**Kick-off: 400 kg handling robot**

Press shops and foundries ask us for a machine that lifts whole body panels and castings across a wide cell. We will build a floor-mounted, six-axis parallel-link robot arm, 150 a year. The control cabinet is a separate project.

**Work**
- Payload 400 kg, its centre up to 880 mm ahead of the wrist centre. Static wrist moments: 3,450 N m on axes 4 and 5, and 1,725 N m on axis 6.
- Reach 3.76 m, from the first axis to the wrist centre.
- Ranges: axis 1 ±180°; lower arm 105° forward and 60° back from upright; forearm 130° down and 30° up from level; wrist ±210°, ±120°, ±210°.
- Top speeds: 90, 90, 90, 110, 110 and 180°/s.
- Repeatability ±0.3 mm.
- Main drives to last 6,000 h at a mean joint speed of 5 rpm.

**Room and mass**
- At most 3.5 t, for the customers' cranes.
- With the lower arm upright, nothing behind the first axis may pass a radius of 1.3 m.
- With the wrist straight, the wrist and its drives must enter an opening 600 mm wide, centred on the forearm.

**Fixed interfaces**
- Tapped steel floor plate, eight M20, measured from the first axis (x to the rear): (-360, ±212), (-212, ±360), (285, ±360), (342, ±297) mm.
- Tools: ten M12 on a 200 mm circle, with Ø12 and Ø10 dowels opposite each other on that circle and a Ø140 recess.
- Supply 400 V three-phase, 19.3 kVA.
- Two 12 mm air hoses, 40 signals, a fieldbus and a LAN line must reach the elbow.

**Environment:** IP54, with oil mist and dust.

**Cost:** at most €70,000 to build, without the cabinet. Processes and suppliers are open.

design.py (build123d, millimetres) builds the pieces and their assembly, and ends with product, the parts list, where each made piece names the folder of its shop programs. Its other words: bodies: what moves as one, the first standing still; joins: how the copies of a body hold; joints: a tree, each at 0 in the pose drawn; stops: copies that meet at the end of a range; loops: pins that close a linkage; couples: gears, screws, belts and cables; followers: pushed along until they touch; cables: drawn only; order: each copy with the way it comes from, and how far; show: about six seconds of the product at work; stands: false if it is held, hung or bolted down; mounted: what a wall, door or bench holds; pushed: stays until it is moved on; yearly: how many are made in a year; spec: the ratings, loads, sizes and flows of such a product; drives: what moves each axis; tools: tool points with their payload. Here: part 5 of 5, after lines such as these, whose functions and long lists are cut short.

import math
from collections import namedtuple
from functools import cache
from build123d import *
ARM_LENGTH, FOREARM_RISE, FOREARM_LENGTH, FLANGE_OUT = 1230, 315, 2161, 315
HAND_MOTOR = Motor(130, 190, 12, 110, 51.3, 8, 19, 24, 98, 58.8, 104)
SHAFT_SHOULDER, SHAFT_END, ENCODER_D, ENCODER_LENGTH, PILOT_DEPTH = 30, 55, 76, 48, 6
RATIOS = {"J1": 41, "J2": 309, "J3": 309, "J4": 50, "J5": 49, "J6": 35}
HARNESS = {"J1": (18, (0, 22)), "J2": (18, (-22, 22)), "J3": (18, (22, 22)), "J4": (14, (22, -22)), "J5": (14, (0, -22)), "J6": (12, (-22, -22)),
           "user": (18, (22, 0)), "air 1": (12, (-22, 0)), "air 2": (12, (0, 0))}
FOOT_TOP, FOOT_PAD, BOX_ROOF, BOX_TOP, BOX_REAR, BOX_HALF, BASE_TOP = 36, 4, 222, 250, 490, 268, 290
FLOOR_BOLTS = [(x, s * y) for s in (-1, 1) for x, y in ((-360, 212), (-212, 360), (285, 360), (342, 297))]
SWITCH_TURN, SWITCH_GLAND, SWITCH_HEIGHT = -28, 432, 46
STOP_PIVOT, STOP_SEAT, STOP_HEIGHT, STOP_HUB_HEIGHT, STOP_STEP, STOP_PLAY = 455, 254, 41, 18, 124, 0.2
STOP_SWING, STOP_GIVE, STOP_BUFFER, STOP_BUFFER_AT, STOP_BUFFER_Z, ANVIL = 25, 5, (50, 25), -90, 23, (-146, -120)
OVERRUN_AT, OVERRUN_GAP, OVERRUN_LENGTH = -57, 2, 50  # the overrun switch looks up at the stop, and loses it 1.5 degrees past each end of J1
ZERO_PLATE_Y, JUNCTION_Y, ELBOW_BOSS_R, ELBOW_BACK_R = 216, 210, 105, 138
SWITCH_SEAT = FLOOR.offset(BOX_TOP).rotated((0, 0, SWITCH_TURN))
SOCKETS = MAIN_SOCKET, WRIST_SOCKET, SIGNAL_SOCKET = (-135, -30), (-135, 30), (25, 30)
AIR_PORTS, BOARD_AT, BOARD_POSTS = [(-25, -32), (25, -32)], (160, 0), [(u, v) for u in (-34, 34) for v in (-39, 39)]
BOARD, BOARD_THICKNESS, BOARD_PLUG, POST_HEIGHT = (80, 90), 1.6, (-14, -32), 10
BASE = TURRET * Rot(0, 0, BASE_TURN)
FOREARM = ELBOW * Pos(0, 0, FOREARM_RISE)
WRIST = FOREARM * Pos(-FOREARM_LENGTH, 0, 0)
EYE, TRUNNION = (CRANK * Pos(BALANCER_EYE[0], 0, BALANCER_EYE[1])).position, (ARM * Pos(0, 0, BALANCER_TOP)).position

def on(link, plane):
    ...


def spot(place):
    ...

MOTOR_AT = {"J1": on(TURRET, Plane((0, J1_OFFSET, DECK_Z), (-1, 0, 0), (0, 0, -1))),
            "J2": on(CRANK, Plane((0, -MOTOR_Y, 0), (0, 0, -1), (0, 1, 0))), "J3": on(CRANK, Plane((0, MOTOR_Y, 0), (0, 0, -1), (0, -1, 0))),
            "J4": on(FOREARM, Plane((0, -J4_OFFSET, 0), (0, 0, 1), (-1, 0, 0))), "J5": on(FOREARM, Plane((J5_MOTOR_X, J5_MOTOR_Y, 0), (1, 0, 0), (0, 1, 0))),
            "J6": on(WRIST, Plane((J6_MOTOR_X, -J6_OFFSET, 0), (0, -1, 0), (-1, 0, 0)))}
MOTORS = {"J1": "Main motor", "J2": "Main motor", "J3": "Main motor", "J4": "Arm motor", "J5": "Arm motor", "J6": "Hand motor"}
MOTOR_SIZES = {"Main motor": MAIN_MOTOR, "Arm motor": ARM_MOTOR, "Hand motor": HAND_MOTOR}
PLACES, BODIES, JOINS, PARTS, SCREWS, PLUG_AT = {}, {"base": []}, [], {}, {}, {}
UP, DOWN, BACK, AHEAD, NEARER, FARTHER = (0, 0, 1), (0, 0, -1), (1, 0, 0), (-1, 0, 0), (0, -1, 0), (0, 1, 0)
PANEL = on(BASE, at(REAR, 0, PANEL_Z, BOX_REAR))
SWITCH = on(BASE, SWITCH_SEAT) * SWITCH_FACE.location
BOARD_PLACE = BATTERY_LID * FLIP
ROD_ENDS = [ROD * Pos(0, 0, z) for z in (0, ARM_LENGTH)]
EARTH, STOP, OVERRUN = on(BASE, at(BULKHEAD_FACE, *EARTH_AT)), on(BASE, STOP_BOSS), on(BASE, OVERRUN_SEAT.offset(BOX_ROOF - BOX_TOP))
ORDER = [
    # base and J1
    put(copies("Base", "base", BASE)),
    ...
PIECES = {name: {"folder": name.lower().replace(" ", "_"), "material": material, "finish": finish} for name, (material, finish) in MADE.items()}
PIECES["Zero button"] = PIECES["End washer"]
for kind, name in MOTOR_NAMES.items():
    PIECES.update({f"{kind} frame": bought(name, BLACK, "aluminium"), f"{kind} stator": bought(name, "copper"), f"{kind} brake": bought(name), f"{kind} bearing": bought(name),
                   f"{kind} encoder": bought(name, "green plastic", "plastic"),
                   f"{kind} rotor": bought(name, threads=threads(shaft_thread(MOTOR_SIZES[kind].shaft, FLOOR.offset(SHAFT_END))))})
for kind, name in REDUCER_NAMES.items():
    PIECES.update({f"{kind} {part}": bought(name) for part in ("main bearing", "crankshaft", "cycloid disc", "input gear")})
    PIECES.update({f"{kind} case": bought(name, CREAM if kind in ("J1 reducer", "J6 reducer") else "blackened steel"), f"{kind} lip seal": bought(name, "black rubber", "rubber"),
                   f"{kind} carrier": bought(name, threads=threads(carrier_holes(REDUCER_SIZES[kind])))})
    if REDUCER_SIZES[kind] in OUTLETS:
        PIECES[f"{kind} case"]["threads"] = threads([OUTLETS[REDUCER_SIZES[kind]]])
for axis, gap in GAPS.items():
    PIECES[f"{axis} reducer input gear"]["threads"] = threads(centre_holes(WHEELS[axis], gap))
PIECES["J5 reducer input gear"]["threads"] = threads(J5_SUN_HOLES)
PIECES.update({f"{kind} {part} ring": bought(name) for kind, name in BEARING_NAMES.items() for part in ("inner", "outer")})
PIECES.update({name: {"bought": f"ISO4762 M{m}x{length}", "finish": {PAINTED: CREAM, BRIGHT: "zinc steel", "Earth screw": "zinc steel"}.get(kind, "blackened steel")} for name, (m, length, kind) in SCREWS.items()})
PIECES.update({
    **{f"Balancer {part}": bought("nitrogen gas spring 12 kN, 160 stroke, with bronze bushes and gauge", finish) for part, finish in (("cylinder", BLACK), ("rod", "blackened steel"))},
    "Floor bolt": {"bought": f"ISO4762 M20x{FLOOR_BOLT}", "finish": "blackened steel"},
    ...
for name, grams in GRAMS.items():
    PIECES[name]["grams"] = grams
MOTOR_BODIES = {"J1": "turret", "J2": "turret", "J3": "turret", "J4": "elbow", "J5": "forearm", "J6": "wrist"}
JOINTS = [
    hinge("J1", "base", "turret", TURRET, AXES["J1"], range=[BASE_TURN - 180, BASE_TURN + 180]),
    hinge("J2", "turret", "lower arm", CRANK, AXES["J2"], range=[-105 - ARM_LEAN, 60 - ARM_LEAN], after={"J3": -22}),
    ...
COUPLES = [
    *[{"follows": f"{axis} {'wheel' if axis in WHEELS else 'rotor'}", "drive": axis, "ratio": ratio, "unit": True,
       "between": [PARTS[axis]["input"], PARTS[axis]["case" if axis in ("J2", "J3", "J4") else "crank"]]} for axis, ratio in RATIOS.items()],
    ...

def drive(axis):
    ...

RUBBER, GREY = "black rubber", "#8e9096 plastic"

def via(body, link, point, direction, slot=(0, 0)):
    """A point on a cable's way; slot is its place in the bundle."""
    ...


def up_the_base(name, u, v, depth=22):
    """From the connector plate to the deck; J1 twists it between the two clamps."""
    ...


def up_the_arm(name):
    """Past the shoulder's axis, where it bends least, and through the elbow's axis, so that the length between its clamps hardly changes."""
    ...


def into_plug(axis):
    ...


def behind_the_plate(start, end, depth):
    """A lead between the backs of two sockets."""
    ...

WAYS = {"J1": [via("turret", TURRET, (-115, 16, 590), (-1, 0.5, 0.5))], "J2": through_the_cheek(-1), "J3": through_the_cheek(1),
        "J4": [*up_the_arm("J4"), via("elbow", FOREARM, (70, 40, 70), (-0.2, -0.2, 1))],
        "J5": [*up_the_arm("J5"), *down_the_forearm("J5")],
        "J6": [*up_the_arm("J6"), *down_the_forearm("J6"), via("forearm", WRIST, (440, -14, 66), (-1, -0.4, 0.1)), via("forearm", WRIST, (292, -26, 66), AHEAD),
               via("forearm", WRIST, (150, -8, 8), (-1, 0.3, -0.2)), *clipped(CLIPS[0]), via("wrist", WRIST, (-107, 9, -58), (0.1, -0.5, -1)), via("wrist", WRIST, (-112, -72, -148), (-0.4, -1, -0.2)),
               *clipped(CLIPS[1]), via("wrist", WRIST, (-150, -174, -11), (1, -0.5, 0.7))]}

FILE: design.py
CABLES = [{"d": d, "finish": GREY if axis == "J4" else RUBBER, "through": [*up_the_base(axis, x + 1.3 * u + 8, y), *WAYS[axis], into_plug(axis)]}
          for axis, (d, (u, v)) in HARNESS.items() if axis in WAYS for x, y in [MAIN_SOCKET if v > 0 else WRIST_SOCKET]]
for axis, kind in MOTORS.items():
    m = MOTOR_SIZES[kind]
    end = (m.side / 2 + 26, 0, 6 - m.length) if m is HAND_MOTOR else (m.side / 2 + 74, 0, 18 - m.length)
    CABLES.append({"d": 6, "finish": RUBBER, "through": [via(MOTOR_BODIES[axis], MOTOR_AT[axis], (66, 0, 14 - ENCODER_LENGTH - m.length), BACK), via(MOTOR_BODIES[axis], MOTOR_AT[axis], end, UP)]})
for name, start, depth in (("user", SIGNAL_SOCKET, 22), ("air 1", AIR_PORTS[0], 19), ("air 2", AIR_PORTS[1], 19)):
    d, (u, v) = HARNESS[name]
    CABLES.append({"d": d, "finish": GREY, "through": [*up_the_base(name, *start, depth), *up_the_arm(name), via("elbow", FOREARM, (60, 180, -0.8 * u - 25), (-0.3, 1, 0.3)),
                                                      via("elbow", FOREARM, (-62, JUNCTION_Y + 30, -0.8 * u), AHEAD)]})

CABLES.append({"d": 6.5, "finish": "#9cc21e plastic", "through": [via("base", EARTH, (0, 20, 4), FARTHER), via("base", EARTH, (-50, 44, 56), (-1, 0, 0.6)), via("base", PANEL, (MAIN_SOCKET[0] - 46, MAIN_SOCKET[1], -22), UP)]})
CABLES += [{"d": 7, "finish": RUBBER, "through": behind_the_plate((SIGNAL_SOCKET[0] - 44, SIGNAL_SOCKET[1] + v), (x + 50, y + v), 50)} for (x, y), v in ((MAIN_SOCKET, -10), (WRIST_SOCKET, 10))]
CABLES += [{"d": 3.5, "finish": RUBBER, "through": [via("base", SWITCH, (0, 0, 26), UP), via("base", on(BASE, SWITCH_SEAT), (414, 0, 66), BACK), via("base", on(BASE, SWITCH_SEAT), (SWITCH_GLAND, 0, 40), DOWN),
                                                    via("base", on(BASE, SWITCH_SEAT), (SWITCH_GLAND, 0, -26), DOWN), via("base", PANEL, (-70, 56, -80), BACK), via("base", PANEL, (SIGNAL_SOCKET[0] - 26, SIGNAL_SOCKET[1] + 8, -22), UP)]},
           {"d": 3.5, "finish": RUBBER, "through": [via("base", OVERRUN, (0, 0, STOP_SEAT - OVERRUN_GAP - BOX_ROOF - OVERRUN_LENGTH), DOWN), via("base", OVERRUN, (22, 6, -42), (1, 0.2, 0)),
                                                    via("base", PANEL, (SIGNAL_SOCKET[0] - 14, SIGNAL_SOCKET[1] + 10, -22), UP)]},
           # The back-up lead is long enough for the battery cover to be laid aside.
           {"d": 4, "finish": RUBBER, "through": [via("base", BOARD_PLACE, (*BOARD_PLUG, POST_HEIGHT + BOARD_THICKNESS), UP), via("base", PANEL, (190, -30, -100), (0, -1, -0.5)),
                                                  via("base", PANEL, (110, -60, -130), AHEAD), via("base", PANEL, (SIGNAL_SOCKET[0] + 36, SIGNAL_SOCKET[1], -22), UP)]}]

product = {
    "name": "Six-axis parallel-link handling robot, 400 kg",
    "yearly": 150,
    "pieces": PIECES,
    "bodies": BODIES,
    "joins": JOINS,
    "joints": JOINTS,
    "loops": [{"between": ["rod", "elbow"], "at": spot(ROD_ENDS[1]), "axis": list(FARTHER)},
              {"between": ["balancer rod", "crank"], "at": spot(Pos(EYE)), "axis": list(FARTHER)}],
    "stops": [{"joint": "J1 stop", "at": s * STOP_SWING, "between": ["J1 stop-1", f"Stop buffer-{k + 1}"]} for k, s in enumerate((1, -1))],
    "followers": [{"joint": "J1 stop", "between": ["J1 stop-1", "J1 dog-1"], "pushed": True}],
    "couples": COUPLES,
    "drives": [drive(axis) for axis in RATIOS],
    "tools": [{"on": "Tool flange-1", "at": spot(WRIST * Pos(-FLANGE_OUT, 0, 0)), "payload_kg": 400}],
    "cables": CABLES,
    "order": ORDER,
    "show": [{"move": {"J1": -45, "J2": -55, "J3": -30, "J5": -60}, "seconds": 1.5},
             {"move": {"J2": -25, "J3": 5, "J5": -95, "J6": 90}, "seconds": 1},
             {"move": {"J1": 60, "J2": -45, "J3": -15, "J4": 110, "J5": 45, "J6": -130}, "seconds": 2},
             {"move": {"J1": 0, "J2": 0, "J3": 0, "J4": 0, "J5": 0, "J6": 0}, "seconds": 1.5}],
    "stands": False,
    "mounted": ["Base-1", *[f"Floor bolt-{k + 1}" for k in range(len(FLOOR_BOLTS))]],
    "spec": {"grams": 3050000, "volts": 400, "watts": 19300, "ip": 54, "mates": [["Tool flange-1", "PCD 200"]],
             "loads": [{"on": "Tool flange-1", "newtons": 3924, "way": list(DOWN), "at": spot(WRIST * Pos(-880, 0, 0))}]},
}
